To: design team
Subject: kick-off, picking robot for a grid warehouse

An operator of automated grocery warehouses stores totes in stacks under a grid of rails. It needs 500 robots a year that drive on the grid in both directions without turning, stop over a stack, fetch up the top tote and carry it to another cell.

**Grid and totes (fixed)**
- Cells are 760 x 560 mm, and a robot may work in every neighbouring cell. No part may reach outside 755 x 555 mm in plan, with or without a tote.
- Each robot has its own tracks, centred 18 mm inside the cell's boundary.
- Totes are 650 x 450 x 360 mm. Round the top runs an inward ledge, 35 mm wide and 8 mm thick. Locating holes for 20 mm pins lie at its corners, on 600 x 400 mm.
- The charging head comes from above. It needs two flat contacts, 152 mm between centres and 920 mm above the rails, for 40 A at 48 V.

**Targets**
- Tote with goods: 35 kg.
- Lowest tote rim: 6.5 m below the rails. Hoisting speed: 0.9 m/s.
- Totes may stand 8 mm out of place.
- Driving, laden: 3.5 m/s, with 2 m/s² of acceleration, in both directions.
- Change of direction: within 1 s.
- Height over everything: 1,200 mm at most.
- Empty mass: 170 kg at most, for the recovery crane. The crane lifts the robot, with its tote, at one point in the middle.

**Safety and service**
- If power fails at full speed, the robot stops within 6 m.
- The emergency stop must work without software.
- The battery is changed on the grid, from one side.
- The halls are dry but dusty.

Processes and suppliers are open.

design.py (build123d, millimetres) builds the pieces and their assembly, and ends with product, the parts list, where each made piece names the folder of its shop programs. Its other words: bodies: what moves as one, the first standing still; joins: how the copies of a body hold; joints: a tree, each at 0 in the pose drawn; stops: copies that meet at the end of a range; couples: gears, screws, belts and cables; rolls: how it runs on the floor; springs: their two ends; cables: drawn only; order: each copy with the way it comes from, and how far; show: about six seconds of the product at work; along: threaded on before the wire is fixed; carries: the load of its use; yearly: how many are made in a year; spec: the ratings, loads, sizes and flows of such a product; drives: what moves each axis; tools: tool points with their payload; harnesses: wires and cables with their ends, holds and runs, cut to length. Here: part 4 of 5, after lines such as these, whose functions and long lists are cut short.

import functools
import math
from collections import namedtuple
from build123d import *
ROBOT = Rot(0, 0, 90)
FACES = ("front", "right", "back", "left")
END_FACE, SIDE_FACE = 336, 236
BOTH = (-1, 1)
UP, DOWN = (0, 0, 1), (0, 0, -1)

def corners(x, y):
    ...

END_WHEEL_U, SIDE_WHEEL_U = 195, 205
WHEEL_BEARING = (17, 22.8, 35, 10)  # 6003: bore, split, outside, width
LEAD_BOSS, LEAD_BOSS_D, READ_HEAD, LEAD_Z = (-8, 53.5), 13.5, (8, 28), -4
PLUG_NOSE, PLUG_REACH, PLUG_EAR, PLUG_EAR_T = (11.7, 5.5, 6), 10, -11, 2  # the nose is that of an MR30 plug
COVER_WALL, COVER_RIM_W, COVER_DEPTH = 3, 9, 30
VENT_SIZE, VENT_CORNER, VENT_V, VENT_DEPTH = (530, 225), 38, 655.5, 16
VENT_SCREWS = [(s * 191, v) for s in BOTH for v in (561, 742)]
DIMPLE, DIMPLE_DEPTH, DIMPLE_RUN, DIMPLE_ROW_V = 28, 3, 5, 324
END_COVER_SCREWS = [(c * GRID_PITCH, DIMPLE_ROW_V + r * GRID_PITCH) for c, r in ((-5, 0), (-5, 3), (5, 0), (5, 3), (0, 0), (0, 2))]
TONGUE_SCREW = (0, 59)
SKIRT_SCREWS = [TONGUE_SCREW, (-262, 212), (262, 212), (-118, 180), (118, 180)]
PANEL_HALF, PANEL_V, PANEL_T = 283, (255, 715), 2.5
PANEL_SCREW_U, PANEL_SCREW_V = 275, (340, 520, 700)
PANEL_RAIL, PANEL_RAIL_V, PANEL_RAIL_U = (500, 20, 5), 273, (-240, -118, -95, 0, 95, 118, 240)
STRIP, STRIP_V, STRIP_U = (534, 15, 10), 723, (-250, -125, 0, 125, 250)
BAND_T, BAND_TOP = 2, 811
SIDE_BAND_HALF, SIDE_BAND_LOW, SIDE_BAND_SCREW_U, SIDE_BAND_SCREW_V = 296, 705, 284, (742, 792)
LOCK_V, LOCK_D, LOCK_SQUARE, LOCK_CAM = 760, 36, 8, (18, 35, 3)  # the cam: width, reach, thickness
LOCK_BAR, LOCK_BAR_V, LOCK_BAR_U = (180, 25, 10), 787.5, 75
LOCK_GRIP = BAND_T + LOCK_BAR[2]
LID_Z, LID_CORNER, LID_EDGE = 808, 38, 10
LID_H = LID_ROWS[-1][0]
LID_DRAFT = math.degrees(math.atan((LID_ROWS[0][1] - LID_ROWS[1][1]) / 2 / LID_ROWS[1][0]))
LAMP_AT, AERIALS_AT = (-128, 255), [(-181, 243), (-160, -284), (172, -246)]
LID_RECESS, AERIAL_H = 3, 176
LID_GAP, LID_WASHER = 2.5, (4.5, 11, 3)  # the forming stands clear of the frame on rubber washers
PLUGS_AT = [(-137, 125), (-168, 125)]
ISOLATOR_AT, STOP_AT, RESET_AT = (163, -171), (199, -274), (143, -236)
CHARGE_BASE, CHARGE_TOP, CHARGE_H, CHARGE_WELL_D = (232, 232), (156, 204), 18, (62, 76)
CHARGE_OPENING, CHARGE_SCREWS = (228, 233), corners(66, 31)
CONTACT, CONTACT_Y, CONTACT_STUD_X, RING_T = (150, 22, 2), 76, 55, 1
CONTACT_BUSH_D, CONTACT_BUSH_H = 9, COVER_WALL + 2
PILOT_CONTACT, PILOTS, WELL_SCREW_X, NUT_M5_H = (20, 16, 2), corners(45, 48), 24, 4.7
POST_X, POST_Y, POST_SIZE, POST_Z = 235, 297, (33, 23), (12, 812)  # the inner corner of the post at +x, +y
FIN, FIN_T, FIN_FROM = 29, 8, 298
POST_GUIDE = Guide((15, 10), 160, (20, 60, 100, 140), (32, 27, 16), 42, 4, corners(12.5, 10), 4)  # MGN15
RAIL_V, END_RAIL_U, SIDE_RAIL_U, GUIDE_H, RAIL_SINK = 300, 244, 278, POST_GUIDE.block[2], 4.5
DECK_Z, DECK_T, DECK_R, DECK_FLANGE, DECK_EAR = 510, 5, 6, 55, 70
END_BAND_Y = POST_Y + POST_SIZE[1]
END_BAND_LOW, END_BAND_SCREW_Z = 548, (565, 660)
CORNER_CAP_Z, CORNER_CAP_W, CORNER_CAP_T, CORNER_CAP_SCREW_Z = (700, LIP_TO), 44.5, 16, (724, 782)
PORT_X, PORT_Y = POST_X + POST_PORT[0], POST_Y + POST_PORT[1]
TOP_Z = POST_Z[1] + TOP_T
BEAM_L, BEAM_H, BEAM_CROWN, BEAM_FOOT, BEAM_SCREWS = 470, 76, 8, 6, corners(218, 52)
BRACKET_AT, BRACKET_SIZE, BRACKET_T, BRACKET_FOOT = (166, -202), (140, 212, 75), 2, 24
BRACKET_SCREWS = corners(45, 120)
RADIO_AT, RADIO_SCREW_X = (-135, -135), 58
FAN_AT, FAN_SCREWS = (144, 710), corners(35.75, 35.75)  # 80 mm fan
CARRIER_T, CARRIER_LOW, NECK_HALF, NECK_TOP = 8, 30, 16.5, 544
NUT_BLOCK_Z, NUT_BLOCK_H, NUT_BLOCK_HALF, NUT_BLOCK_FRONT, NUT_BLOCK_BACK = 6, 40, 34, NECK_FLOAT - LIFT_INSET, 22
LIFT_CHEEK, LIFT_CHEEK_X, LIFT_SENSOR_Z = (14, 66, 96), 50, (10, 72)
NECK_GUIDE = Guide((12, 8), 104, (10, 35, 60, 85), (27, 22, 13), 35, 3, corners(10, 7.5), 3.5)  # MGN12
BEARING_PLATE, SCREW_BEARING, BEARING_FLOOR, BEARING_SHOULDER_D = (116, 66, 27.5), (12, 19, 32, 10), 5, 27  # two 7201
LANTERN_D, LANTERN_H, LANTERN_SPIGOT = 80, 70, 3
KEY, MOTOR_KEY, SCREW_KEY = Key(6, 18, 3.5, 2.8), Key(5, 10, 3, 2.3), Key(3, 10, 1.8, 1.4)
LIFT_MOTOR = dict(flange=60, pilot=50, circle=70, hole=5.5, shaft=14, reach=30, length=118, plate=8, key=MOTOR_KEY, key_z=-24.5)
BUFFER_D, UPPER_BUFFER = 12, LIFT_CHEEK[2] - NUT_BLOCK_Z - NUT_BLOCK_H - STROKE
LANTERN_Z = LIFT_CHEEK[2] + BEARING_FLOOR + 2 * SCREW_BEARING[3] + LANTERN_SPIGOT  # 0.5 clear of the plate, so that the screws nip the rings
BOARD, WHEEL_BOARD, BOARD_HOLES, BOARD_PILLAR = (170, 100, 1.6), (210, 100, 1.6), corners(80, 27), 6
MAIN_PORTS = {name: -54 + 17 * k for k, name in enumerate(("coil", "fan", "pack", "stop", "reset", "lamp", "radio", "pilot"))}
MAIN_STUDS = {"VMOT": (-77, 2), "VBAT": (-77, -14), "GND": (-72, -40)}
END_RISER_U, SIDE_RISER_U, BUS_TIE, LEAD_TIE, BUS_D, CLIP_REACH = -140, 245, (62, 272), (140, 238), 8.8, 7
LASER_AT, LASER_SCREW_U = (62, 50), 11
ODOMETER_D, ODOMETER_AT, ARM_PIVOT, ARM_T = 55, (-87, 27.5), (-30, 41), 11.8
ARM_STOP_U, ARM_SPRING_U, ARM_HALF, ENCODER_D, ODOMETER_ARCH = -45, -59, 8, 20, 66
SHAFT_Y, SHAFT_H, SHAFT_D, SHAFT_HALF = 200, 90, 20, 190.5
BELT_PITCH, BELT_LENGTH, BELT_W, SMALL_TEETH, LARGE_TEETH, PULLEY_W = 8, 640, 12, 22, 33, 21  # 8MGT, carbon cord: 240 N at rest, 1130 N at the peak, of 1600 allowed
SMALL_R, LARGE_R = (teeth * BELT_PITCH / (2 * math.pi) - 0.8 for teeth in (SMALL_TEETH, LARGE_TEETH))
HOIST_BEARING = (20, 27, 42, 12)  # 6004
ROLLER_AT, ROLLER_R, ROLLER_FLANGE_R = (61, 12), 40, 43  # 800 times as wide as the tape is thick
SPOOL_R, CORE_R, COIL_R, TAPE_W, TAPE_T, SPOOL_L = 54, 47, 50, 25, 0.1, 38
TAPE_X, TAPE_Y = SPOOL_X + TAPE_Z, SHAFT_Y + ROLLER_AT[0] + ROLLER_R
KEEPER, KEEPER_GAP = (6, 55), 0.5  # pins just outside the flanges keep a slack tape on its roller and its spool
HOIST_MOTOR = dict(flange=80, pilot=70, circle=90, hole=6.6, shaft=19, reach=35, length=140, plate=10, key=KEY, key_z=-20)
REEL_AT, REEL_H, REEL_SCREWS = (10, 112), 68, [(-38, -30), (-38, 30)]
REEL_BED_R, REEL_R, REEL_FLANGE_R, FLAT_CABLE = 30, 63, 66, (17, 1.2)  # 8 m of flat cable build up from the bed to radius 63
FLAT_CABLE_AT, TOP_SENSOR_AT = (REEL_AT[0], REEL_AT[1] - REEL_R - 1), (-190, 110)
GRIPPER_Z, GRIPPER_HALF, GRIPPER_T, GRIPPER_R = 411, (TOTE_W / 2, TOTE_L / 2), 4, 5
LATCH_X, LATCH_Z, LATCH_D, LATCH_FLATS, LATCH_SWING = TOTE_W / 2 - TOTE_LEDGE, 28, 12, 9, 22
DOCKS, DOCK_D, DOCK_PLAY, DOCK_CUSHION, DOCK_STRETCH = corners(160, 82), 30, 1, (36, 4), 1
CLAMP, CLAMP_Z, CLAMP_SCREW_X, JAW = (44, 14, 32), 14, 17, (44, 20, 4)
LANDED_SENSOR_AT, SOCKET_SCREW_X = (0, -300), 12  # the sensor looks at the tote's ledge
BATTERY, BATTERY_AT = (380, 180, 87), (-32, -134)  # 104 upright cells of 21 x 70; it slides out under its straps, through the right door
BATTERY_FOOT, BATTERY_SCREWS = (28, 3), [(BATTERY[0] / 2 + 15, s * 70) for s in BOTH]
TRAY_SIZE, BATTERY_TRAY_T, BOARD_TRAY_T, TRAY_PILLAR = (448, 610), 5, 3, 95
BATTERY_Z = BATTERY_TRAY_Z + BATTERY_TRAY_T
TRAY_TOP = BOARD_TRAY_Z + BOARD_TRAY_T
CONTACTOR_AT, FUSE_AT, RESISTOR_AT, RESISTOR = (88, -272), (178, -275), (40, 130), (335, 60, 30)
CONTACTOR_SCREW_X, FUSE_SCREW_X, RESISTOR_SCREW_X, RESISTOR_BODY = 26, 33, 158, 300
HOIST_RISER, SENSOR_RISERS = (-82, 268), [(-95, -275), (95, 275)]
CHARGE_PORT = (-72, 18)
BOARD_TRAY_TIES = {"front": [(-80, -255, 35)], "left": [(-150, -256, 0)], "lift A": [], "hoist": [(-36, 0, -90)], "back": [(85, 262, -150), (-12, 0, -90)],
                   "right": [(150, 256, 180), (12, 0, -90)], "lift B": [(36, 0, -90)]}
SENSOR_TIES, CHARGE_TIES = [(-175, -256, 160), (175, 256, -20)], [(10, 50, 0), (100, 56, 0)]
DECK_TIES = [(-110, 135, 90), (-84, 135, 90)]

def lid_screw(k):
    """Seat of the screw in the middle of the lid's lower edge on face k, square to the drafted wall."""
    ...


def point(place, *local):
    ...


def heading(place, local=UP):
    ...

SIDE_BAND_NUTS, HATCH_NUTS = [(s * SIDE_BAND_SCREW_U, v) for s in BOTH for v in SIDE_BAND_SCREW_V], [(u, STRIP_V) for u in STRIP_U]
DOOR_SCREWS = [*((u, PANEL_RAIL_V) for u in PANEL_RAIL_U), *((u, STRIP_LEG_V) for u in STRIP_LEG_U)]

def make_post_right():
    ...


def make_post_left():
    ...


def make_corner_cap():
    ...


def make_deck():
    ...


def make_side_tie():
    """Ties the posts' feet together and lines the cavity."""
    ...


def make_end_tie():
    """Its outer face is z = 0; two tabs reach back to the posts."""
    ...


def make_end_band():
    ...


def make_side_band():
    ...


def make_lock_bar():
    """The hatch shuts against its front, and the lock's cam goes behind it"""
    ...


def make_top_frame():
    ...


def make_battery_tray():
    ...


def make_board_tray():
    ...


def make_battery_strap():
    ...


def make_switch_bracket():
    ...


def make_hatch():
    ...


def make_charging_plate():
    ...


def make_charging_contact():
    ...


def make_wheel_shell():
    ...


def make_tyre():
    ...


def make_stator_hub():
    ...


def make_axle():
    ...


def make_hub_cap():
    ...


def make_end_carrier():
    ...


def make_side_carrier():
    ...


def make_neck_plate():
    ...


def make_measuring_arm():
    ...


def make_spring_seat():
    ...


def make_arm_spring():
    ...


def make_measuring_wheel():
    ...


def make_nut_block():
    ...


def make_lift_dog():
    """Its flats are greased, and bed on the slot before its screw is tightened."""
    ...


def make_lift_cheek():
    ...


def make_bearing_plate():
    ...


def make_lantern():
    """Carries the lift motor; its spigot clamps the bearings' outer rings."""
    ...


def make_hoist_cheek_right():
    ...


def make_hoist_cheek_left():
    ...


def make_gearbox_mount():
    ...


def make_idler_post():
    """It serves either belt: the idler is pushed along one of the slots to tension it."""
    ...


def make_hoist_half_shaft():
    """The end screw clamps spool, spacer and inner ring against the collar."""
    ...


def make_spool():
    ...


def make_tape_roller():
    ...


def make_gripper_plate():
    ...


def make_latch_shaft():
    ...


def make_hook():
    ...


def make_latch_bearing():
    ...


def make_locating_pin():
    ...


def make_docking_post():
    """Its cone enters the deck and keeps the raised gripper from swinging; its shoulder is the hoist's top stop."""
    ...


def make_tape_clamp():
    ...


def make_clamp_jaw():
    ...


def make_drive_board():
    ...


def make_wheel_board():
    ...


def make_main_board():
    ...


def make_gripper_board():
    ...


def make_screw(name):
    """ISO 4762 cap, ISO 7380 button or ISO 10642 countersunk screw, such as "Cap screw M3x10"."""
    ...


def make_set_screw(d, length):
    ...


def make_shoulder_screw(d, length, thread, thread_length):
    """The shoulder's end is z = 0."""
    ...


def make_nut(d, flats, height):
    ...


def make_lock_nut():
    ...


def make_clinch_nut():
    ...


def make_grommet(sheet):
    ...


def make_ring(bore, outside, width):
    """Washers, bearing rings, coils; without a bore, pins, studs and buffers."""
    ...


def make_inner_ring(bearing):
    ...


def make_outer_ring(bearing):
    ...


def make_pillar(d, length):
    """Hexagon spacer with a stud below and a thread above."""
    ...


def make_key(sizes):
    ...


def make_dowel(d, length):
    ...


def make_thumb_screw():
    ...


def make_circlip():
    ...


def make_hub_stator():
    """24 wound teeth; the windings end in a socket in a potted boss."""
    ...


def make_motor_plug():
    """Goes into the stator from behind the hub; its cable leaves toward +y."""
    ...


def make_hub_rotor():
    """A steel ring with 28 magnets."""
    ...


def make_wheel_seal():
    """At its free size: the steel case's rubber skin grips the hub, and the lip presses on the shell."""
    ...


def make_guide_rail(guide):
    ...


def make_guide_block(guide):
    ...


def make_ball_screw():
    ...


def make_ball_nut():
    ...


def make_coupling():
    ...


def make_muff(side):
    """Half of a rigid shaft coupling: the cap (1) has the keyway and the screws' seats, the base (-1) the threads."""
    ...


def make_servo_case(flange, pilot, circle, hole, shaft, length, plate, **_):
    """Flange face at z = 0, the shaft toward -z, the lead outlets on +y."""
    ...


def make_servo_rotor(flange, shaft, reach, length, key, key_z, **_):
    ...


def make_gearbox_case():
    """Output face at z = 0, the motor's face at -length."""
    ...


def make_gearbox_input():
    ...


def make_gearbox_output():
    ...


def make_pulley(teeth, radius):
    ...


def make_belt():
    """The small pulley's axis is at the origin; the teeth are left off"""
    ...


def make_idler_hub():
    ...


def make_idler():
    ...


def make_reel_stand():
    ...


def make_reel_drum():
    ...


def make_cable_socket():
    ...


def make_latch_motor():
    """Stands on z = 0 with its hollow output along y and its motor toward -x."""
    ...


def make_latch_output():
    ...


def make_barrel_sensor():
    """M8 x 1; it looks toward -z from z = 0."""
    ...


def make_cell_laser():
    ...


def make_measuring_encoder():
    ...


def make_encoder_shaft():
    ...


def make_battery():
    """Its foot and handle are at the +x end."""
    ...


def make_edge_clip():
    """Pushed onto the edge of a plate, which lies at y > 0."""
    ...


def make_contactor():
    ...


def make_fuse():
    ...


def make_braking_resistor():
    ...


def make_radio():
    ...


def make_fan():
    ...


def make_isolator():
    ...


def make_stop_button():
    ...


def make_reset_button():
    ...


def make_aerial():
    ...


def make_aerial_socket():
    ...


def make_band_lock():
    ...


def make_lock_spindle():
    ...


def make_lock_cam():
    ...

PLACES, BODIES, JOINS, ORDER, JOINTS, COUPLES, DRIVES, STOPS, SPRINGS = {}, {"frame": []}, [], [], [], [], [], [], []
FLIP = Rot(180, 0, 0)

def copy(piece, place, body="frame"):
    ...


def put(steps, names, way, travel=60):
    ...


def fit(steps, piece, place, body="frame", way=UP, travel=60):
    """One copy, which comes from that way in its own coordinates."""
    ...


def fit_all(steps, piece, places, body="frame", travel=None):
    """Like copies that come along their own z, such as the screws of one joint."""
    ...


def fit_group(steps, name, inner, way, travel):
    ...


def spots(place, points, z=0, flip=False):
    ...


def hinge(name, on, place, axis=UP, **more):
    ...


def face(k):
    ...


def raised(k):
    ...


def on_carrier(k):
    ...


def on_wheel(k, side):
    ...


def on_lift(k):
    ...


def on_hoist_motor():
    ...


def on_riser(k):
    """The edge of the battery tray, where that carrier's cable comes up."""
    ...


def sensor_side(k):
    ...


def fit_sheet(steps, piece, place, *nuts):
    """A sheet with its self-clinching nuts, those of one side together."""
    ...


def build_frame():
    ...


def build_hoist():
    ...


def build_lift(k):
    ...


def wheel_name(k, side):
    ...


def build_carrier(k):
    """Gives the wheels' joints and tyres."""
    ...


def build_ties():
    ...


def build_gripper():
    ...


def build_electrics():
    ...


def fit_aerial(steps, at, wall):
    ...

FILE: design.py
def build_top():
    for k in (0, 2):
        band, steps = face(k) * Pos(0, 0, END_BAND_Y - END_FACE), []
        fit_sheet(steps, "End band", band, spots(band, VENT_SCREWS, flip=True), spots(band * Pos(*FAN_AT, 0), FAN_SCREWS, BAND_T))
        fit(steps, "Fan", band * Pos(*FAN_AT, 0) * FLIP)
        fit_all(steps, "Button screw M4x30", spots(band * Pos(*FAN_AT, 0), FAN_SCREWS, -25, True))
        fit_group(ORDER, f"{FACES[k]} band", steps, heading(band), 100)
        fit_all(ORDER, "Button screw M5x10", spots(band, [(s * PORT_X, v) for s in BOTH for v in END_BAND_SCREW_Z], BAND_T))
        for over in (Pos(), Pos(0, 0, sum(CORNER_CAP_Z)) * Rot(0, 180, 0)):
            fit(ORDER, "Corner cap", Rot(0, 0, 180 + 90 * k) * over * Pos(POST_X, POST_Y, 0), way=(0, 1, 0))
        fit_all(ORDER, "Countersunk screw M5x25", spots(band, [(s * PORT_X, v) for s in BOTH for v in CORNER_CAP_SCREW_Z], BAND_T + CORNER_CAP_T))
    for k in (1, 3):
        band, steps = face(k) * Pos(0, 0, CARRIER_T + GUIDE_H), []
        fit_sheet(steps, "Side band", band * Pos(0, 0, -BAND_T), spots(band, SIDE_BAND_NUTS, -BAND_T, True))
        fit(steps, "Lock bar", band * Pos(0, LOCK_BAR_V, -LOCK_GRIP), way=DOWN)
        fit_all(steps, "Button screw M5x10", spots(band, [(s * LOCK_BAR_U, LOCK_BAR_V) for s in BOTH]))
        fit_group(ORDER, f"{FACES[k]} band", steps, UP, 130)
        fit_all(ORDER, "Button screw M4x12", spots(band, [(s * SIDE_BAND_SCREW_U, v) for s in BOTH for v in SIDE_BAND_SCREW_V], FIN_T))
    fit(ORDER, "Top frame", Pos(0, 0, POST_Z[1]))
    fit_all(ORDER, "Cap screw M10x30", spots(Pos(), corners(PORT_X, PORT_Y), TOP_Z))
    pack = Pos(*BATTERY_AT, BATTERY_Z)
    fit(ORDER, "Battery", pack, way=(1, 0, 0), travel=520)
    fit_all(ORDER, "Thumb screw", spots(pack, BATTERY_SCREWS, BATTERY_FOOT[1]), travel=14)
    fit(ORDER, "Radio", Pos(*RADIO_AT, TOP_Z))
    fit_all(ORDER, "Button screw M4x12", spots(Pos(*RADIO_AT, TOP_Z), [(s * RADIO_SCREW_X, 0) for s in BOTH], 4))

    top, steps = Pos(0, 0, TOP_Z + BRACKET_SIZE[2]), []
    fit(steps, "Switch bracket", Pos(*BRACKET_AT, TOP_Z))
    fit(steps, "Isolator", top * Pos(*ISOLATOR_AT, 0))
    fit_all(steps, "Button screw M4x10", spots(top * Pos(*ISOLATOR_AT, 0), [(-28, 0), (28, 0)], -BRACKET_T, True))
    for piece, at, nut in (("Stop button", STOP_AT, "Panel nut"), ("Reset button", RESET_AT, "Thin nut M12")):
        fit(steps, piece, top * Pos(*at, 0))
        fit(steps, nut, top * Pos(*at, -BRACKET_T) * FLIP, travel=40)
    fit_aerial(steps, top * Pos(*AERIALS_AT[2], 0), BRACKET_T)
    fit_group(ORDER, "switches", steps, UP, 100)
    fit_all(ORDER, "Button screw M5x10", spots(Pos(*BRACKET_AT, TOP_Z), BRACKET_SCREWS, BRACKET_T))

    crown, steps, plate = Pos(0, 0, TOP_Z + BEAM_H), [], []
    fit(plate, "Charging plate", crown)
    for piece, places, studs in (("Charging contact", [(0, s * CONTACT_Y) for s in BOTH], (-CONTACT_STUD_X, CONTACT_STUD_X)), ("Pilot contact", PILOTS, (0,))):
        for seat in spots(crown, places, CHARGE_H):
            held = []
            contact = fit(held, piece, seat)
            for x in studs:
                JOINS.append([fit(held, "Contact stud", seat * Pos(x, 0, CONTACT[2]) * FLIP, way=DOWN), contact, "press"])
            fit_group(plate, contact.lower(), held, UP, 40)
    studs = corners(CONTACT_STUD_X, CONTACT_Y)
    fit_all(plate, "Contact bush", spots(crown, studs, CHARGE_H, True), travel=30)
    # a ring terminal lies under the nut of each strip's +x stud, and between the two nuts of each pilot
    fit_all(plate, "Nut M5", [crown * Pos(x, y, CHARGE_H - CONTACT_BUSH_H - RING_T * (x > 0)) * FLIP for x, y in studs] + spots(crown, PILOTS, CHARGE_H - COVER_WALL, True), travel=30)
    fit_all(plate, "Thin nut M5", spots(crown, PILOTS, CHARGE_H - COVER_WALL - NUT_M5_H - RING_T, True), travel=20)
    fit(steps, "Lifting beam", Pos(0, 0, TOP_Z))
    fit_all(steps, f"Pillar M4x{CHARGE_H - COVER_WALL}", spots(crown, CHARGE_SCREWS))
    fit_group(steps, "charging head", plate, UP, 40)
    fit_all(steps, "Countersunk screw M4x10", spots(crown, CHARGE_SCREWS, CHARGE_H))
    fit_all(steps, "Button screw M4x12", spots(crown, [(s * WELL_SCREW_X, 0) for s in BOTH], COVER_WALL))
    fit(steps, "Lifting pin", crown * Pos(0, 0, COVER_WALL))
    fit(steps, "Nut M16", crown * Pos(0, 0, -BEAM_CROWN) * FLIP)
    fit_group(ORDER, "beam", steps, UP, 100)
    fit_all(ORDER, "Button screw M8x16", spots(Pos(), BEAM_SCREWS, TOP_Z + BEAM_FOOT))


def build_door(k):
    """With its six screws out and its lock turned, it tilts out at the top and lifts from behind the skirt."""
    panel, name, steps, hatch = face(k) * Pos(0, 0, CARRIER_T + GUIDE_H + FIN_T), f"{FACES[k]} lock", [], []
    band = panel * Pos(0, 0, -FIN_T)
    lock = band * Pos(0, LOCK_V, 0)
    tail = lock * Pos(0, 0, -LOCK_GRIP - LOCK_CAM[2])
    fit(steps, "Side panel", panel)
    fit(steps, "Panel rail", panel * Pos(0, PANEL_RAIL_V, -PANEL_RAIL[2]), way=DOWN)
    fit(steps, "Panel strip", band * Pos(0, STRIP_V, 0), way=DOWN)
    fit_all(steps, "Countersunk screw M3x8", spots(panel, DOOR_SCREWS, PANEL_T))
    fit_sheet(hatch, "Hatch", band * Pos(0, 0, -BAND_T), spots(band, HATCH_NUTS, -BAND_T, True))
    unit = put(hatch, [copy("Band lock", lock), copy("Lock spindle", lock, name)], heading(lock))
    fit(hatch, "Panel nut", lock * Pos(0, 0, -BAND_T) * FLIP, travel=20)
    fit(hatch, "Lock cam", tail, name, DOWN)
    fit(hatch, "Button screw M5x8", tail * FLIP, name)
    fit_group(steps, f"{FACES[k]} hatch", hatch, heading(panel, DOWN), 30)
    fit_all(steps, "Button screw M4x16", spots(band, HATCH_NUTS, STRIP[2]))
    ORDER.extend([{"group": f"{FACES[k]} door", "steps": steps}, {"put": [f"@{FACES[k]} door"], "path": [[0, 0, -22], heading(ROBOT * panel, (0, 0, 60))]}])
    fit_all(ORDER, "Countersunk screw M3x8", spots(panel, [(s * PANEL_SCREW_U, v) for s in BOTH for v in PANEL_SCREW_V], PANEL_T))
    hinge(name, "frame", lock, range=[0, 90], holds_by=unit)


def build_covers():
    steps, top = [], Pos(0, 0, LID_Z + LID_H)
    lid = fit(steps, "Lid", Pos(0, 0, LID_Z))
    fit(steps, "Lamp", top * Pos(*LAMP_AT, -LID_RECESS))
    fit(steps, "Panel nut", top * Pos(*LAMP_AT, -LID_RECESS - COVER_WALL) * FLIP, travel=20)
    for at in AERIALS_AT[:2]:
        fit_aerial(steps, top * Pos(*at, -LID_RECESS), COVER_WALL)
    JOINS.extend([plug, lid, "snap"] for plug in fit_all(steps, "Service plug", spots(top, PLUGS_AT), travel=20))
    JOINS.extend([fit(ORDER, "Lid washer", lid_screw(k) * Pos(0, 0, -COVER_WALL - LID_GAP) * Rot(LID_DRAFT, 0, 0), travel=20), "Top frame-1", "glue"] for k in range(4))
    fit_group(ORDER, "lid", steps, UP, 250)
    for k in range(4):
        fit(ORDER, "Button screw M4x16", lid_screw(k), travel=20)
    skin = COVER_RIM_W + COVER_DEPTH
    for k, piece in enumerate(("Front cover", "Right skirt", "Back cover", "Left skirt")):
        at, body, flush = on_carrier(k), f"{FACES[k]} carrier", SKIRT_SCREWS if k % 2 else [TONGUE_SCREW]
        if k % 2:
            build_door(k)
        else:
            fit_all(ORDER, "Pillar M4x25", spots(at, END_COVER_SCREWS, CARRIER_T), body)
            fit_all(ORDER, "Pillar M4x50", spots(face(k), VENT_SCREWS, END_BAND_Y + BAND_T - END_FACE))
            fit(ORDER, "Vent panel", face(k) * Pos(0, 0, skin - VENT_DEPTH))
            fit_all(ORDER, "Button screw M4x8", spots(face(k), VENT_SCREWS, skin))
        fit_all(ORDER, "Pillar M3x28", spots(at, flush, CARRIER_T), body)
        fit(ORDER, piece, at * Pos(0, 0, COVER_RIM_W), body)
        fit_all(ORDER, "Countersunk screw M3x8", spots(at, flush, skin), body)
        if k % 2 == 0:
            fit_all(ORDER, "Button screw M4x8", spots(at, END_COVER_SCREWS, skin - DIMPLE_DEPTH), body)


build_frame()
build_hoist()
for index in range(4):
    build_lift(index)
ROLLING = build_carrier(1) + build_carrier(3)
build_carrier(0)
build_carrier(2)
build_ties()
build_gripper()
build_electrics()
build_top()
build_covers()


def line(d, finish, through):
    return {"d": d, "finish": finish, "through": [[body, point(ROBOT, *at), heading(ROBOT, way)] for body, at, way in through]}


def tape(x, side):
    """From the spool over the roller and down to the gripper. Both shafts turn the same way, so the front tapes cross to their rollers."""
    spool, roller = Vector(x, side * SHAFT_Y, DECK_Z + SHAFT_H), Vector(x, side * (SHAFT_Y + ROLLER_AT[0]), DECK_Z + ROLLER_AT[1])
    gap = roller - spool
    angle = math.atan2(gap.Z, gap.Y) + math.acos((COIL_R - side * ROLLER_R) / gap.length)
    normal, run = Vector(0, math.cos(angle), math.sin(angle)), Vector(0, math.sin(angle), -math.cos(angle))
    wrap = [-side * run.get_angle(Vector(DOWN)) * k / 6 for k in range(7)]
    return line(1, "stainless steel", [  # 25 x 0.1 strip
        ("frame", spool + normal * (COIL_R + 0.5), run),
        *(("frame", roller + normal.rotate(Axis.X, turn) * side * (ROLLER_R + 0.6), run.rotate(Axis.X, turn)) for turn in wrap),
        ("gripper", (x, side * (TAPE_Y + 0.6), GRIPPER_Z + CLAMP_Z + CLAMP[2]), DOWN)])

# ================================================================ wiring
# free lengths of each harness, in the order of its runs
LENGTHS = {
    "right wheel 1 motor": [150, 110], "right wheel 1 encoder": [165, 135], "right wheel 2 motor": [140, 110], "right wheel 2 encoder": [180, 135], "right laser": [39],
    "right odometer": [95], "right bus": [105, 550, 200, 350, 170], "left wheel 1 motor": [150, 110], "left wheel 1 encoder": [165, 135],
    "left wheel 2 motor": [140, 110], "left wheel 2 encoder": [180, 135], "left laser": [39], "left bus": [105, 550, 200, 285], "front wheel 1 motor": [145, 110],
    "front wheel 1 encoder": [160, 135], "front wheel 2 motor": [135, 110], "front wheel 2 encoder": [175, 135], "front laser": [39], "front odometer": [95],
    "front bus": [105, 435, 200, 210], "back wheel 1 motor": [145, 110], "back wheel 1 encoder": [160, 135], "back wheel 2 motor": [135, 110],
    "back wheel 2 encoder": [175, 135], "back laser": [39], "back bus": [105, 435, 200, 315, 210], "lift A bus": [230], "lift B bus": [195, 130], "hoist bus": [195, 255],
    "front lift motor": [140], "front lift encoder": [195], "front lift sensors": [120, 53, 150, 175], "left lift motor": [155], "left lift encoder": [220],
    "left lift sensors": [120, 53, 215], "back lift motor": [140], "back lift encoder": [195], "back lift sensors": [120, 53, 150, 175], "right lift motor": [155],
    "right lift encoder": [220], "right lift sensors": [120, 53, 215], "hoist motor": [100, 495], "hoist encoder": [125, 540], "braking resistor": [520], "reel": [365],
    "top sensor": [285], "back fan": [235], "gripper supply": [40], "right latch": [125], "left latch": [125], "landed sensor": [130, 125], "pack": [180, 130],
    "fuse to isolator": [140], "isolator to contactor": [200], "logic feed": [140], "motor feed": [84], "charging": [300, 93, 165, 280, 230], "pilot": [185, 300, 175, 290, 130],
    "coil lead": [165], "fan lead": [245], "pack lead": [200], "stop lead": [185], "reset lead": [190], "radio lead": [315], "lamp lead": [450, 330], "aerial 1": [345],
    "aerial 2": [720], "aerial 3": [420]}
HARNESSES = []
HERE, LABELS = Pos(), "labelled plugs"  # like plugs are told apart by labels, not by keys
X, Y, BACK_X, BACK_Y = (1, 0, 0), (0, 1, 0), (-1, 0, 0), (0, -1, 0)


def port(board, number, **more):
    return {"board": board, "ref": f"J{number}", **more}


def outlet(on, place, at, out, by="lead", row=None, **more):
    return {"on": on, "by": by, "at": point(ROBOT * place, *at), "out": heading(ROBOT * place, out), **({"row": heading(ROBOT * place, row)} if row else {}), **more}


def hold(place, at, along, **how):
    return {**how, "at": point(ROBOT * place, *at), "along": heading(ROBOT * place, along)}


def flat_tie(on, tie, z):
    return hold(Pos(*tie[:2], z) * Rot(0, 0, tie[2]), (0, 0, 0), X, tie=on)


def way(place, *points):
    return [point(ROBOT * place, *p) for p in points]


def harness(name, after, ends, runs, wires=(), holds=None, cables=()):
    """runs: from, the points along the way, to."""
    HARNESSES.append({"name": name, "after": after, "ends": ends, "holds": holds or {}, "wires": list(wires), "cables": list(cables),
                      "runs": [[a, length, *points, b] for (a, points, b), length in zip(runs, LENGTHS[name])]})


def lead(name, after, start, finish, cable, *route):
    """One cable from end to end. cable: kind, diameter, cores (net, pin at the finish, colour, amps); route: ways, with a hold between each two."""
    stops, (kind, d, cores) = ["a", *(f"tie{k}" for k in range(1, len(route) // 2 + 1)), "b"], cable
    cores = [[net, str(k), str(pin), colour, amps] for k, (net, pin, colour, amps) in enumerate(cores, 1)]
    harness(name, after, {"a": start, "b": finish}, list(zip(stops, route[::2], stops[1:])), holds=dict(zip(stops[1:], route[1::2])),
            cables=[{"kind": kind, "d": d, "from": "a", "to": "b", "cores": cores}])


def thin(*nets, amps=0.3, kind="0.14 cable", d=None):
    colours = ("brown", "blue", "black", "white", "grey", "green", "red", "yellow")
    cores = [(net, pin, colour, amps) for pin, (net, colour) in enumerate(zip(nets, colours), 1) if net]
    return f"{len(cores)}x{kind}", d or round(2.7 + 0.25 * len(cores), 1), cores


def phases(channel, amps, abreast=1):
    """The hoist has two cores and two contacts to each phase."""
    cores = [(phase + channel, pin, colour, amps / abreast) for pin, (phase, colour) in enumerate((("U", "brown"), ("V", "black"), ("W", "grey")) * abreast, 1)]
    return f"{len(cores)}x1.5 silicone cable", 7.1 if abreast == 1 else 9.5, cores


def feedback(channel, servo):
    """A wheel's A, B and Z, or a servo's RS-485 pair and brake; pin 6 takes the screen's drain wire."""
    nets = ("DP", "DN", None, "GND", "HOLD", "BRAKE") if servo else ("A", "B", "Z", "GND")
    return thin("+5V", "GND", *(net if net in (None, "GND") else net + channel for net in nets), kind="0.08 screened cable")


def motor_ports(board, channel):
    first = 2 if channel == "A" else 4
    return [port(board, first + k, keyed=LABELS) for k in (0, 1)]


def bus_cable(name, board, *route):
    """From a drive to its fused port on the main board."""
    number = list(BOARD_TRAY_TIES).index(name) + 1
    power, ground = (f"VMOT>VMOT{number}", "red", 12.5), ("GND", "black", 12.5)
    contacts = {"amps": 13, "mm2": 1.5}  # Mini-Fit Plus HCS
    cores = [ground, ground, ("CANH", "yellow 0.25 mm2", 0.1), ("CANL", "green 0.25 mm2", 0.1), power, power, ("VLOG", "orange 0.5 mm2", 1), ("STO", "white 0.25 mm2", 0.1)]
    lead(f"{name} bus", "Main board-1", port(board, 1, **contacts), port("Main board-1", number, keyed="all seven ports are alike", **contacts),
         ("8x1.5 silicone robot cable", BUS_D, [(net, pin, colour, amps) for pin, (net, colour, amps) in enumerate(cores, 1)]), *route)


def over_tray(name, *ways):
    """The ways across the board tray, with that cable's ties between them."""
    ties = [flat_tie("Board tray-1", tie, TRAY_TOP + BUS_D / 2 + 0.5) for tie in BOARD_TRAY_TIES[name]]
    ways = [way(HERE, *((x, y, TRAY_TOP + up) for x, y, up in points)) for points in ways]
    return [*(part for pair in zip(ways, ties) for part in pair), ways[-1]]


def wire_carrier(count, k, *across):
    at, board, name, wheel = on_carrier(k), f"Wheel board-{count}", FACES[k], SIDE_WHEEL_U if k % 2 else END_WHEEL_U
    plate = f"{'Side' if k % 2 else 'End'} carrier-{2 - count % 2}"
    tie = lambda side, shift, radius: hold(at, (side * LEAD_TIE[0], LEAD_TIE[1] + shift, CARRIER_T + radius), (-side, 0, 0), tie=plate)
    for side, channel in zip(BOTH, "AB"):
        number, hub, (power, signals) = 2 * count - (side < 0), on_wheel(k, side), motor_ports(board, channel)
        u = side * wheel + LEAD_BOSS[0]
        plug = outlet(f"Hub stator-{number}", hub, (LEAD_BOSS[0], LEAD_BOSS[1] + PLUG_REACH, LEAD_Z), Y, "MR30", X, drawn=f"Motor plug-{number}", mm2=1.5)
        lead(f"{wheel_name(k, side)} motor", board, plug, power, phases(channel, 9),
             way(at, (u, 176, 4.3), (u - side * 6, 206, 13), (side * 168, 236, 12)), tie(side, 2, 3.7), way(at, (side * 88, 247, 18), (side * 61, 237, 22)))
        u = side * wheel + READ_HEAD[0]
        lead(f"{wheel_name(k, side)} encoder", board, outlet(f"Read head-{number}", hub, (READ_HEAD[0], READ_HEAD[1] + 4, LEAD_Z), Y, row=X), signals, feedback(channel, False),
             way(at, (u, 178, 4), (u - side * 4, 205, 11), (side * 168, 229, 10)), tie(side, -3.9, 2.2), way(at, (side * 55, 238, 11), (side * 29, 228, 17)))
    lead(f"{name} laser", board, outlet(f"Cell laser-{count}", at, (LASER_AT[0], LASER_AT[1] + 10, CARRIER_T + 8), Y, row=X), port(board, 7), thin("AUX24", "GND", "IN3"), [])
    if k < 2:
        lead(f"{name} odometer", board, outlet(f"Measuring encoder-{2 - k}", at, (ODOMETER_AT[0] + ENCODER_D / 2 + 2.5, ODOMETER_AT[1], CARRIER_T + 14), X, row=Y),
             port(board, 6, keyed=LABELS), thin("AUX24", "GND", "IN1", "IN2"), way(at, (-58, 31, 21), (-50, 45, 22), (-56, 66, 22), (-61, 82, 21.5)))
    side, riser, edge = (1, SIDE_RISER_U, TRAY_SIZE[0] / 2 - SIDE_FACE) if k % 2 else (-1, END_RISER_U, TRAY_SIZE[1] / 2 - END_FACE)
    bus_cable(name, board, way(at, (side * 6, 250, 19), (side * 30, 270, 14)),
              hold(at, (side * BUS_TIE[0], BUS_TIE[1], CARRIER_T + BUS_D / 2 + 0.5), (side, 0, 0), tie=plate),
              way(face(k), (riser - side * 45, 288 + raised(k) / 3, 15), (riser, 370, 15), (riser, 530, 15), (riser, 625, edge + 10)),
              hold(on_riser(k), (0, -CLIP_REACH, BATTERY_TRAY_T / 2), UP, by=f"Edge clip-{k + 1}"), *over_tray(name, *across))


def wire_servo(name, motor, place, size, board, channel, side, cores, power_route, signal_route):
    at = lambda x: (x, size["flange"] / 2 + 8, size["length"] - 24)
    power, signals = motor_ports(board, channel)
    lead(f"{name} motor", board, outlet(motor, place, at(9 * side), Y, row=X), power, cores, *power_route)
    lead(f"{name} encoder", board, outlet(motor, place, at(-9 * side), Y, row=X), signals, feedback(channel, True), *signal_route)


def wire_lifts(board, end, turn):
    """One drive serves an end's lift and the side's lift before it; the ways are those of the front and the left one."""
    for k, channel, power, signals in ((end, "B", [(-18, -215, 785), (-60, -192, 783)], [(5, -200, 785), (-50, -163, 783)]),
                                       ((end + 3) % 4, "A", [(-100, -16, 779), (-76, -50, 777), (-86, -75, 777)], [(-105, 2, 778), (-62, -55, 772), (-78, -103, 773)])):
        top = on_lift(k) * Pos(0, 0, LANTERN_Z + LANTERN_H)
        wire_servo(f"{FACES[k]} lift", f"Lift motor-{k + 1}", top, LIFT_MOTOR, board, channel, sensor_side(k), phases(channel, 10), [way(turn, *power)], [way(turn, *signals)])
        out, ends, cables = sensor_side(k), {"b": port(board, 6 if k % 2 else 7, keyed=LABELS)}, []
        for n, z in enumerate(LIFT_SENSOR_Z, 1):
            ends[f"s{n}"] = outlet(f"End sensor-{2 * k + n}", on_lift(k), (out * (NUT_BLOCK_HALF + 33), 0, z), (out, 0, 0))
            kind, d, cores = thin("AUX24", "GND", *[None] * (n - 1), f"IN{n + 2 * (1 - k % 2)}")
            cables.append({"kind": kind, "d": d, "from": f"s{n}", "to": "b", "cores": [[net, str(min(pin, 3)), str(pin), *rest] for net, pin, *rest in cores]})
        runs = [("s1", way(on_lift(k), (out * 98, 0, 40)), "fork"), ("s2", way(on_lift(k), (out * 88, 2, 78)), "fork")]
        holds = {"fork": hold(on_lift(k), (out * 95, 4, 105), UP)}
        if k % 2:
            runs.append(("fork", way(turn, (-200, -92, 642), (-238, -85, 655), (-246, -74, 755)), "b"))
        else:
            holds["tie"] = flat_tie("Battery tray-1", SENSOR_TIES[end // 2], BATTERY_Z + 2.8)
            runs += [("fork", way(turn, (-96, -278, 664), (-115, -277, 680), (-150, -266, 670)), "tie"), ("tie", way(turn, (-210, -235, 682), (-240, -218, 715), (-246, -199, 758)), "b")]
        harness(f"{FACES[k]} lift sensors", board, ends, runs, holds=holds, cables=cables)


def wire_hoist(board="Drive board-3"):
    x, y = HOIST_RISER
    routes = [[way(HERE, (tie[0] - 12, 92, DECK_Z + 22)), flat_tie("Deck-1", tie, DECK_Z + radius),
               way(HERE, (x + shift, y - 30, DECK_Z + 12), (x + shift, y, 580), (x + shift, y, 755), (x + shift + 10, y - 22, 788), *over)]
              for tie, radius, shift, over in zip(DECK_TIES, (5, 2.5), (-8, 10), ([(-72, 212, 785), (-84, 193, 778)], [(-56, 200, 782), (-76, 164, 775)]))]
    wire_servo("hoist", "Hoist motor-1", on_hoist_motor(), HOIST_MOTOR, board, "A", -1, phases("A", 19, 2), *routes)
    lead("reel", board, outlet("Reel stand-1", Pos(*REEL_AT, DECK_Z), (-48, 0, REEL_H), BACK_X), port(board, 9), thin("LINK24", "GND", "CANH", "CANL", amps=1),
         way(HERE, (-150, 120, 612), (-236, 118, 650), (-246, 115, 755)))
    lead("top sensor", board, outlet("Light sensor-1", Pos(*TOP_SENSOR_AT, DECK_Z), (0, 0, 12), UP), port(board, 7), thin("AUX24", "GND", "IN3"),
         way(HERE, (-205, 98, 590), (-238, 82, 655), (-246, 74, 755)))
    lead("back fan", "@back band", outlet("Fan-2", HERE, (-FAN_AT[0] - 40, 300, FAN_AT[1]), BACK_X), port(board, 8), thin("AUX24", "FAN"),
         way(HERE, (-215, 280, 712), (-242, 200, 730), (-246, 160, 762)))


def wire_gripper(board="Gripper board-1"):
    at = Pos(0, 0, GRIPPER_Z + GRIPPER_T)
    lead("gripper supply", board, outlet("Cable socket-1", at, (FLAT_CABLE_AT[0], FLAT_CABLE_AT[1] - 8, 11), BACK_Y, row=X), port(board, 1), thin("+24V", "GND", "CANH", "CANL", amps=1), [])
    for side, channel, number, name in ((1, "R", 1, "right"), (-1, "L", 2, "left")):
        lead(f"{name} latch", board, outlet(f"Latch motor-{number}", at, (side * (LATCH_X - 88), 0, 41), (-side, 0, 0), row=Y), port(board, 4 - number, keyed=LABELS),
             thin("+5V", "A" + channel, "B" + channel, "M1" + channel, "GND", "M2" + channel, amps=0.5), way(at, (side * 65, 14, 34), (side * 32, 30, 17)))
    lead("landed sensor", board, outlet("Light sensor-2", at, (*LANDED_SENSOR_AT, 32 - GRIPPER_T), UP), port(board, 4), thin("+24V", "GND", "LANDED"),
         way(at, (0, -282, 45), (0, -248, 10)), hold(at, (0, -200, 2), Y, by="tape", on="Gripper plate-1"), [])


def wire_power(board="Main board-1"):
    heavy = lambda colour, amps=50: (f"AWG6 silicone {colour}", amps)
    stud = lambda net, out: port(board, 8 + list(MAIN_STUDS).index(net), by="ring M5", out=heading(ROBOT, out), row=UP)
    fuse = lambda side, out: outlet("Fuse-1", Pos(*FUSE_AT, TRAY_TOP), (15 * side, 0, 16), out, "ring M5", UP)
    contactor = lambda side, out, above=0: outlet("Contactor-1", Pos(*CONTACTOR_AT, TRAY_TOP), (0, 10 * side, 44 + above), out, "ring M5", UP)
    isolator = lambda side, out: outlet("Isolator-1", Pos(*ISOLATOR_AT, TOP_Z + BRACKET_SIZE[2]), (11 * side, 0, -28), out, "ring M6", DOWN)
    harness("pack", "Battery-1", {"pack": pack_socket(-62, 42, "SB50"), "fuse": fuse(1, X), "ground": stud("GND", X)},
            [("pack", way(HERE, (226, -214, 710), (246, -250, 745), (234, -273, 776)), "fuse"), ("pack", way(HERE, (232, -190, 714), (248, -200, 752)), "ground")],
            [["PACK", "pack.1", "fuse.1", *heavy("red")], ["GND", "pack.2", "ground.1", *heavy("black")]])
    x, y = CHARGE_PORT
    harness("braking resistor", "Fuse-1", {"a": outlet("Braking resistor-1", Pos(*RESISTOR_AT, BATTERY_Z), (-RESISTOR_BODY / 2, 0, 18), BACK_X, row=Y, pitch=8), "b": port(board, 19)},
            [("a", way(HERE, (-142, 112, 684), (-130, 55, 695), (x - 2, y - 9, 735), (x, y - 9, 780), (-30, -12, 806), (80, -50, 810), (150, -54, 812)), "b")],
            [[net, f"a.{pin}", f"b.{pin}", "AWG12 silicone white", 16] for pin, net in enumerate(("VMOT", "DUMP"), 1)])
    for name, net, after, start, finish, points in (
            ("fuse to isolator", "FUSED", "@switches", fuse(-1, Y), isolator(1, BACK_Y), [(164, -246, 800), (170, -232, 850)]),
            ("isolator to contactor", "VBAT", "@switches", isolator(-1, BACK_X), contactor(-1, BACK_X), [(100, -180, 864), (58, -230, 835), (50, -268, 814)]),
            ("logic feed", "VBAT", "Fuse-1", contactor(-1, X, 2), stud("VBAT", BACK_Y), [(140, -282, 808), (180, -262, 800), (184, -240, 783)]),
            ("motor feed", "VMOT", "Fuse-1", contactor(1, X), stud("VMOT", (-0.6, -0.8, 0)), [(125, -256, 800), (148, -236, 782)])):
        harness(name, after, {"a": start, "b": finish}, [("a", way(HERE, *points), "b")], [[net, "a.1", "b.1", *heavy("red")]])
    top = Pos(0, 0, TOP_Z + BEAM_H + CHARGE_H)
    ends = {pole: outlet(f"Contact bush-{n}", top, (CONTACT_STUD_X, side * CONTACT_Y, -CONTACT_BUSH_H), BACK_X, "ring M5", DOWN) for pole, n, side in (("plus", 3, -1), ("minus", 4, 1))}
    holds = {"fork": hold(HERE, (x, y + 6, TRAY_TOP + 8), UP), **{f"tie{n}": flat_tie("Battery tray-1", tie, BATTERY_Z + 7.5) for n, tie in enumerate(CHARGE_TIES, 1)}}
    harness("charging", "@beam", {"pack": pack_socket(62, 42, "SB50", keyed="housings of two colours and keys"), **ends},
            [("pack", way(HERE, (228, -58, 710), (240, 0, 715), (215, 52, 705), (150, 60, 680)), "tie2"), ("tie2", [], "tie1"), ("tie1", way(HERE, (-45, 42, 682), (x, y + 8, 725)), "fork"),
             ("fork", way(HERE, (x, -10, 805), (-66, -70, 818), (-40, -80, 860), (5, -76, 904)), "plus"), ("fork", way(HERE, (x, 55, 808), (-55, 78, 845), (5, 76, 904)), "minus")],
            [["CHARGE", "pack.1", "plus.1", *heavy("red", 40)], ["GND", "pack.2", "minus.1", *heavy("black", 40)]], holds)
    ends, runs, wires = {"b": main_port("pilot")}, [], []
    for n, (x, y) in enumerate(PILOTS, 1):
        ends[f"p{n}"] = outlet(f"Nut M5-{4 + n}", top, (x, y, -COVER_WALL - NUT_M5_H), X if x < 0 else BACK_X, "ring M5", DOWN)
        down = [(x / 4, 1.1 * y, 892), *([(45, -68, 840), (72, -76, 812)] if y < 0 else [(35, 68, 832), (52, 30, 816), (70, -62, 816)])]
        runs.append((f"p{n}", way(HERE, *down), "fork"))
        wires.append(["PILOT" if y < 0 else "GND", f"p{n}.1", f"b.{n}", f"AWG22 silicone {'white' if y < 0 else 'black'}", 0.1])
    harness("pilot", "@beam", ends, [*runs, ("fork", way(HERE, (195, -75, 804)), "b")], wires, {"fork": hold(HERE, (100, -78, 804), X)})


def pack_socket(y, z, by, **more):
    return outlet("Battery-1", Pos(*BATTERY_AT, BATTERY_Z), (BATTERY[0] / 2, y, z), X, by, Y, **more)


def main_port(name):
    return port("Main board-1", 11 + list(MAIN_PORTS).index(name), keyed=LABELS)


def wire_controls():
    top, lid, radio = Pos(0, 0, TOP_Z + BRACKET_SIZE[2]), Pos(0, 0, LID_Z + LID_H - LID_RECESS), Pos(*RADIO_AT, TOP_Z + 16)
    for name, after, start, nets, points in (
            ("coil", "Contactor-1", outlet("Contactor-1", Pos(*CONTACTOR_AT, TRAY_TOP), (0, 20, 26), Y), ("ARMED", "COIL"), [(105, -228, 797), (195, -195, 804)]),
            ("fan", "@front band", outlet("Fan-1", HERE, (FAN_AT[0] + 40, -300, FAN_AT[1]), X), ("AUX24", "FAN"), [(218, -292, 716), (238, -284, 770), (238, -225, 800), (222, -180, 805)]),
            ("pack", "Battery-1", pack_socket(-20, 42, "Micro-Fit 2x2"), ("CANH", "CANL", "GND"), [(228, -155, 718), (242, -155, 790), (226, -155, 805)]),
            ("reset", "@switches", outlet("Reset button-1", top, (*RESET_AT, -20), DOWN), ("AUX24", "RESET"), [(152, -215, 845), (205, -130, 818)]),
            ("radio", "Radio-1", outlet("Radio-1", radio, (50, 22, 0), X, "Micro-Fit 2x2", Y), ("AUX24", "GND", "RADIO_A", "RADIO_B"), [(0, -110, 820), (100, -104, 804), (195, -90, 804)])):
        lead(f"{name} lead", after, start, main_port(name), thin(*nets), way(HERE, *points))
    lead("stop lead", "@switches", outlet("Stop button-1", top, (*STOP_AT, -30), DOWN, "ferrule", X, pitch=4), main_port("stop"),
         thin("STOP24", "ARMED", "STOP24", "STO", amps=2.5, kind="0.34 cable", d=4.8), way(HERE, (203, -245, 838), (212, -152, 820)))
    # the lamp's and the aerials' leads let the lid rise 250, clear of the pin and the third aerial
    lead("lamp lead", "@beam", outlet("Lamp-1", lid, (*LAMP_AT, -16), DOWN, "JST XH 3", X), main_port("lamp"), thin("AUX24", "GREEN", "AMBER"),
         way(HERE, (-105, 230, 842), (70, 210, 835), (100, 160, 828), (25, 100, 818)),
         hold(HERE, (15, 50, TOP_Z - 2), BACK_Y, by="tape", on="Lifting beam-1"), way(HERE, (40, -50, 800), (120, -118, 803), (198, -108, 805)))
    for number, (place, at, socket, out, points) in enumerate((
            (top, AERIALS_AT[2], (30, -35, 0), BACK_Y, [(-75, -225, 838), (120, -250, 838), (165, -248, 858)]),
            (lid, AERIALS_AT[0], (50, -22, 0), X, [(-30, -140, 830), (-20, -70, 812), (-24, 70, 814), (30, 140, 830), (0, 200, 836), (-150, 220, 838)]),
            (lid, AERIALS_AT[1], (-30, -35, 0), BACK_Y, [(-145, -222, 846), (-40, -232, 856), (-5, -265, 858), (-45, -298, 852), (-140, -290, 848)])), 1):
        harness(f"aerial {number}", "@switches", {"a": outlet("Radio-1", radio, socket, out, "SMA", keyed="any aerial suits any port"), "b": outlet(f"Aerial socket-{number}", place, (*at, -12), DOWN)},
                [("a", way(HERE, *points), "b")], cables=[{"kind": "coax", "d": 2.5, "from": "a", "to": "b"}])


wire_carrier(1, 1, [(236, 245, -22), (228, 248, 8), (195, 254, 14)], [(85, 238, 6), (22, 175, 5)], [(22, -65, 7), (60, -90, 11)])
wire_carrier(2, 3, [(-236, -245, -22), (-228, -248, 8), (-195, -254, 14)], [(-85, -232, 6), (0, -188, 6), (60, -179, 10)])
wire_carrier(3, 0, [(-140, -317, -22), (-138, -309, 8), (-122, -285, 14)], [(-30, -222, 6), (50, -202, 9)])
wire_carrier(4, 2, [(140, 317, -22), (138, 309, 8), (122, 285, 14)], [(35, 226, 6), (-8, 160, 5)], [(0, -80, 7), (50, -112, 11)])
bus_cable("lift A", "Drive board-1", *over_tray("lift A", [(-40, -140, 7), (40, -156, 7)]))
bus_cable("lift B", "Drive board-2", *over_tray("lift B", [(65, 130, 10), (38, 85, 6)], [(44, -48, 7), (72, -68, 11)]))
bus_cable("hoist", "Drive board-3", *over_tray("hoist", [(-65, 130, 10), (-38, 85, 6)], [(-24, -95, 6), (35, -134, 10)]))
wire_lifts("Drive board-1", 0, HERE)
wire_lifts("Drive board-2", 2, Rot(0, 0, 180))
wire_hoist()
wire_gripper()
wire_power()
wire_controls()


def copies(name, piece):
    return [place * piece for place in PLACES[name]]


if __name__ == "__main__":
    assembly = Compound(children=[
        *copies("Deck", make_deck()),  # Deck
        *copies("Post right", make_post_right()),  # Post right
        *copies("Dowel 4x8", make_dowel(4, 8)),  # Dowel 4x8
        *copies("Dowel 6x12", make_dowel(6, 12)),  # Dowel 6x12
        *copies("Guide rail", make_guide_rail(POST_GUIDE)),  # Guide rail
        *copies("Cap screw M3x12", make_screw("Cap screw M3x12")),  # Cap screw M3x12
        *copies("Guide block", make_guide_block(POST_GUIDE)),  # Guide block
        *copies("Button screw M6x16", make_screw("Button screw M6x16")),  # Button screw M6x16
        *copies("Post left", make_post_left()),  # Post left
        *copies("Gearbox case", make_gearbox_case()),  # Gearbox case
        *copies("Gearbox input", make_gearbox_input()),  # Gearbox input
        *copies("Gearbox output", make_gearbox_output()),  # Gearbox output
        *copies("Hoist motor", make_servo_case(**HOIST_MOTOR)),  # Hoist motor
        *copies("Hoist motor rotor", make_servo_rotor(**HOIST_MOTOR)),  # Hoist motor rotor
        *copies("Cap screw M6x20", make_screw("Cap screw M6x20")),  # Cap screw M6x20
        *copies("Set screw M4x8", make_set_screw(4, 8)),  # Set screw M4x8
        *copies("Set screw M4x5", make_set_screw(4, 5)),  # Set screw M4x5
        *copies("Gearbox mount", make_gearbox_mount()),  # Gearbox mount
        *copies("Countersunk screw M6x25", make_screw("Countersunk screw M6x25")),  # Countersunk screw M6x25
        *copies("Key", make_key(KEY)),  # Key
        *copies("Small pulley", make_pulley(SMALL_TEETH, SMALL_R)),  # Small pulley
        *copies("Shaft washer", make_ring(8.4, 24, 2)),  # Shaft washer
        *copies("Button screw M8x16", make_screw("Button screw M8x16")),  # Button screw M8x16
        *copies("Cap screw M8x20", make_screw("Cap screw M8x20")),  # Cap screw M8x20
        *copies("Hoist half shaft", make_hoist_half_shaft()),  # Hoist half shaft
        *copies("Hoist cheek right", make_hoist_cheek_right()),  # Hoist cheek right
        *copies("Hoist bearing inner", make_inner_ring(HOIST_BEARING)),  # Hoist bearing inner
        *copies("Hoist bearing outer", make_outer_ring(HOIST_BEARING)),  # Hoist bearing outer
        *copies("Keeper pin", make_dowel(*KEEPER)),  # Keeper pin
        *copies("Tape roller", make_tape_roller()),  # Tape roller
        *copies("Roller screw", make_shoulder_screw(10, 40, 8, 13)),  # Roller screw
        *copies("Spool spacer", make_ring(20.05, 26, 4)),  # Spool spacer
        *copies("Spool", make_spool()),  # Spool
        *copies("Countersunk screw M4x10", make_screw("Countersunk screw M4x10")),  # Countersunk screw M4x10
        *copies("Tape", make_ring(2 * CORE_R, 2 * COIL_R, TAPE_W)),  # Tape
        *copies("Hoist cheek left", make_hoist_cheek_left()),  # Hoist cheek left
        *copies("Large pulley", make_pulley(LARGE_TEETH, LARGE_R)),  # Large pulley
        *copies("Idler post", make_idler_post()),  # Idler post
        *copies("Idler hub", make_idler_hub()),  # Idler hub
        *copies("Idler", make_idler()),  # Idler
        *copies("Washer M8", make_ring(8.4, 16, 1.6)),  # Washer M8
        *copies("Cap screw M8x45", make_screw("Cap screw M8x45")),  # Cap screw M8x45
        *copies("Nut M8", make_nut(8, 13, 6.8)),  # Nut M8
        *copies("Belt", make_belt()),  # Belt
        *copies("Muff cap", make_muff(1)),  # Muff cap
        *copies("Muff base", make_muff(-1)),  # Muff base
        *copies("Cap screw M6x16", make_screw("Cap screw M6x16")),  # Cap screw M6x16
        *copies("Reel stand", make_reel_stand()),  # Reel stand
        *copies("Reel drum", make_reel_drum()),  # Reel drum
        *copies("Reel cable", make_ring(2 * REEL_BED_R, 2 * REEL_R, FLAT_CABLE[0])),  # Reel cable
        *copies("Button screw M5x10", make_screw("Button screw M5x10")),  # Button screw M5x10
        *copies("Light sensor", make_barrel_sensor()),  # Light sensor
        *copies("Sensor nut", make_nut(8, 13, 4)),  # Sensor nut
        *copies("Nut block", make_nut_block()),  # Nut block
        *copies("Lower buffer", make_ring(0, BUFFER_D, NUT_BLOCK_Z)),  # Lower buffer
        *copies("Upper buffer", make_ring(0, BUFFER_D, UPPER_BUFFER)),  # Upper buffer
        *copies("Ball screw", make_ball_screw()),  # Ball screw
        *copies("Ball nut", make_ball_nut()),  # Ball nut
        *copies("Cap screw M5x20", make_screw("Cap screw M5x20")),  # Cap screw M5x20
        *copies("Bearing plate", make_bearing_plate()),  # Bearing plate
        *copies("Screw bearing inner", make_inner_ring(SCREW_BEARING)),  # Screw bearing inner
        *copies("Screw bearing outer", make_outer_ring(SCREW_BEARING)),  # Screw bearing outer
        *copies("Thin nut M12", make_nut(12, 18, 6)),  # Thin nut M12
        *copies("Screw key", make_key(SCREW_KEY)),  # Screw key
        *copies("Lantern", make_lantern()),  # Lantern
        *copies("Coupling", make_coupling()),  # Coupling
        *copies("Lift motor", make_servo_case(**LIFT_MOTOR)),  # Lift motor
        *copies("Lift motor rotor", make_servo_rotor(**LIFT_MOTOR)),  # Lift motor rotor
        *copies("Motor key", make_key(MOTOR_KEY)),  # Motor key
        *copies("Cap screw M5x90", make_screw("Cap screw M5x90")),  # Cap screw M5x90
        *copies("Lift cheek", make_lift_cheek()),  # Lift cheek
        *copies("Neck rail", make_guide_rail(NECK_GUIDE)),  # Neck rail
        *copies("Neck block", make_guide_block(NECK_GUIDE)),  # Neck block
        *copies("Cap screw M6x140", make_screw("Cap screw M6x140")),  # Cap screw M6x140
        *copies("Lock nut M6", make_lock_nut()),  # Lock nut M6
        *copies("End sensor", make_barrel_sensor()),  # End sensor
        *copies("Side carrier", make_side_carrier()),  # Side carrier
        *copies("Stator hub", make_stator_hub()),  # Stator hub
        *copies("Axle", make_axle()),  # Axle
        *copies("Read head", make_ring(0, 8, 19.5)),  # Read head
        *copies("Hub stator", make_hub_stator()),  # Hub stator
        *copies("Motor plug", make_motor_plug()),  # Motor plug
        *copies("Wheel seal", make_wheel_seal()),  # Wheel seal
        *copies("Wheel shell", make_wheel_shell()),  # Wheel shell
        *copies("Tyre", make_tyre()),  # Tyre
        *copies("Hub rotor", make_hub_rotor()),  # Hub rotor
        *copies("Encoder ring", make_ring(43.35, 48, 6)),  # Encoder ring
        *copies("Wheel bearing inner", make_inner_ring(WHEEL_BEARING)),  # Wheel bearing inner
        *copies("Wheel bearing outer", make_outer_ring(WHEEL_BEARING)),  # Wheel bearing outer
        *copies("Circlip", make_circlip()),  # Circlip
        *copies("Hub cap", make_hub_cap()),  # Hub cap
        *copies("Countersunk screw M5x16", make_screw("Countersunk screw M5x16")),  # Countersunk screw M5x16
        *copies("Stop pin", make_ring(0, 4, 16)),  # Stop pin
        *copies("Measuring arm", make_measuring_arm()),  # Measuring arm
        *copies("Measuring encoder", make_measuring_encoder()),  # Measuring encoder
        *copies("Encoder shaft", make_encoder_shaft()),  # Encoder shaft
        *copies("Measuring wheel", make_measuring_wheel()),  # Measuring wheel
        *copies("Measuring tread", make_ring(50, ODOMETER_D, 9)),  # Measuring tread
        *copies("Arm screw", make_shoulder_screw(8, 12, 6, 8)),  # Arm screw
        *copies("Arm spring", make_arm_spring()),  # Arm spring
        *copies("Spring seat", make_spring_seat()),  # Spring seat
        *copies("Button screw M4x20", make_screw("Button screw M4x20")),  # Button screw M4x20
        *copies("Cell laser", make_cell_laser()),  # Cell laser
        *copies("Button screw M3x20", make_screw("Button screw M3x20")),  # Button screw M3x20
        *copies("Pillar M3x6", make_pillar(3, 6)),  # Pillar M3x6
        *copies("Drive board", make_drive_board()),  # Drive board
        *copies("Wheel board", make_wheel_board()),  # Wheel board
        *copies("Button screw M3x6", make_screw("Button screw M3x6")),  # Button screw M3x6
        *copies("Button screw M3x10", make_screw("Button screw M3x10")),  # Button screw M3x10
        *copies("Button screw M3x12", make_screw("Button screw M3x12")),  # Button screw M3x12
        *copies("Neck plate", make_neck_plate()),  # Neck plate
        *copies("Lift dog", make_lift_dog()),  # Lift dog
        *copies("Button screw M6x25", make_screw("Button screw M6x25")),  # Button screw M6x25
        *copies("End carrier", make_end_carrier()),  # End carrier
        *copies("End tie", make_end_tie()),  # End tie
        *copies("Side tie", make_side_tie()),  # Side tie
        *copies("Gripper plate", make_gripper_plate()),  # Gripper plate
        *copies("Latch motor", make_latch_motor()),  # Latch motor
        *copies("Latch output", make_latch_output()),  # Latch output
        *copies("Latch shaft", make_latch_shaft()),  # Latch shaft
        *copies("Latch bearing", make_latch_bearing()),  # Latch bearing
        *copies("Hook", make_hook()),  # Hook
        *copies("Hook washer", make_ring(5.3, 15, 1.2)),  # Hook washer
        *copies("Countersunk screw M4x16", make_screw("Countersunk screw M4x16")),  # Countersunk screw M4x16
        *copies("Locating pin", make_locating_pin()),  # Locating pin
        *copies("Docking post", make_docking_post()),  # Docking post
        *copies("Dock cushion", make_ring(DOCK_D - DOCK_STRETCH, *DOCK_CUSHION)),  # Dock cushion
        *copies("Button screw M6x30", make_screw("Button screw M6x30")),  # Button screw M6x30
        *copies("Nut M6", make_nut(6, 10, 5.2)),  # Nut M6
        *copies("Tape clamp", make_tape_clamp()),  # Tape clamp
        *copies("Clamp jaw", make_clamp_jaw()),  # Clamp jaw
        *copies("Button screw M4x12", make_screw("Button screw M4x12")),  # Button screw M4x12
        *copies("Cable socket", make_cable_socket()),  # Cable socket
        *copies("Gripper board", make_gripper_board()),  # Gripper board
        *copies("Battery tray", make_battery_tray()),  # Battery tray
        *copies("Edge clip", make_edge_clip()),  # Edge clip
        *copies("Thick grommet", make_grommet(BATTERY_TRAY_T)),  # Thick grommet
        *copies("Pillar M8x95", make_pillar(8, 95)),  # Pillar M8x95
        *copies("Battery", make_battery()),  # Battery
        *copies("Thumb screw", make_thumb_screw()),  # Thumb screw
        *copies("Battery strap", make_battery_strap()),  # Battery strap
        *copies("Board tray", make_board_tray()),  # Board tray

        *copies("Board support", make_pillar(3, BOARD_PILLAR)),  # Board support
        *copies("Clinch nut", make_clinch_nut()),  # Clinch nut
        *copies("Thin grommet", make_grommet(BOARD_TRAY_T)),  # Thin grommet
        *copies("Main board", make_main_board()),  # Main board
        *copies("Contactor", make_contactor()),  # Contactor
        *copies("Fuse", make_fuse()),  # Fuse
        *copies("Braking resistor", make_braking_resistor()),  # Braking resistor
        *copies("Button screw M4x10", make_screw("Button screw M4x10")),  # Button screw M4x10
        *copies("End band", make_end_band()),  # End band
        *copies("Fan", make_fan()),  # Fan
        *copies("Button screw M4x30", make_screw("Button screw M4x30")),  # Button screw M4x30
        *copies("Corner cap", make_corner_cap()),  # Corner cap
        *copies("Countersunk screw M5x25", make_screw("Countersunk screw M5x25")),  # Countersunk screw M5x25
        *copies("Side band", make_side_band()),  # Side band
        *copies("Lock bar", make_lock_bar()),  # Lock bar
        *copies("Hatch", make_hatch()),  # Hatch
        *copies("Band lock", make_band_lock()),  # Band lock
        *copies("Lock spindle", make_lock_spindle()),  # Lock spindle
        *copies("Lock cam", make_lock_cam()),  # Lock cam
        *copies("Button screw M5x8", make_screw("Button screw M5x8")),  # Button screw M5x8
        *copies("Panel nut", make_nut(22, 27, 4)),  # Panel nut
        *copies("Top frame", make_top_frame()),  # Top frame
        *copies("Cap screw M10x30", make_screw("Cap screw M10x30")),  # Cap screw M10x30
        *copies("Radio", make_radio()),  # Radio
        *copies("Switch bracket", make_switch_bracket()),  # Switch bracket
        *copies("Isolator", make_isolator()),  # Isolator
        *copies("Stop button", make_stop_button()),  # Stop button
        *copies("Reset button", make_reset_button()),  # Reset button
        *copies("Aerial socket", make_aerial_socket()),  # Aerial socket
        *copies("Aerial", make_aerial()),  # Aerial
        *copies("Charging plate", make_charging_plate()),  # Charging plate
        *copies("Charging contact", make_charging_contact()),  # Charging contact
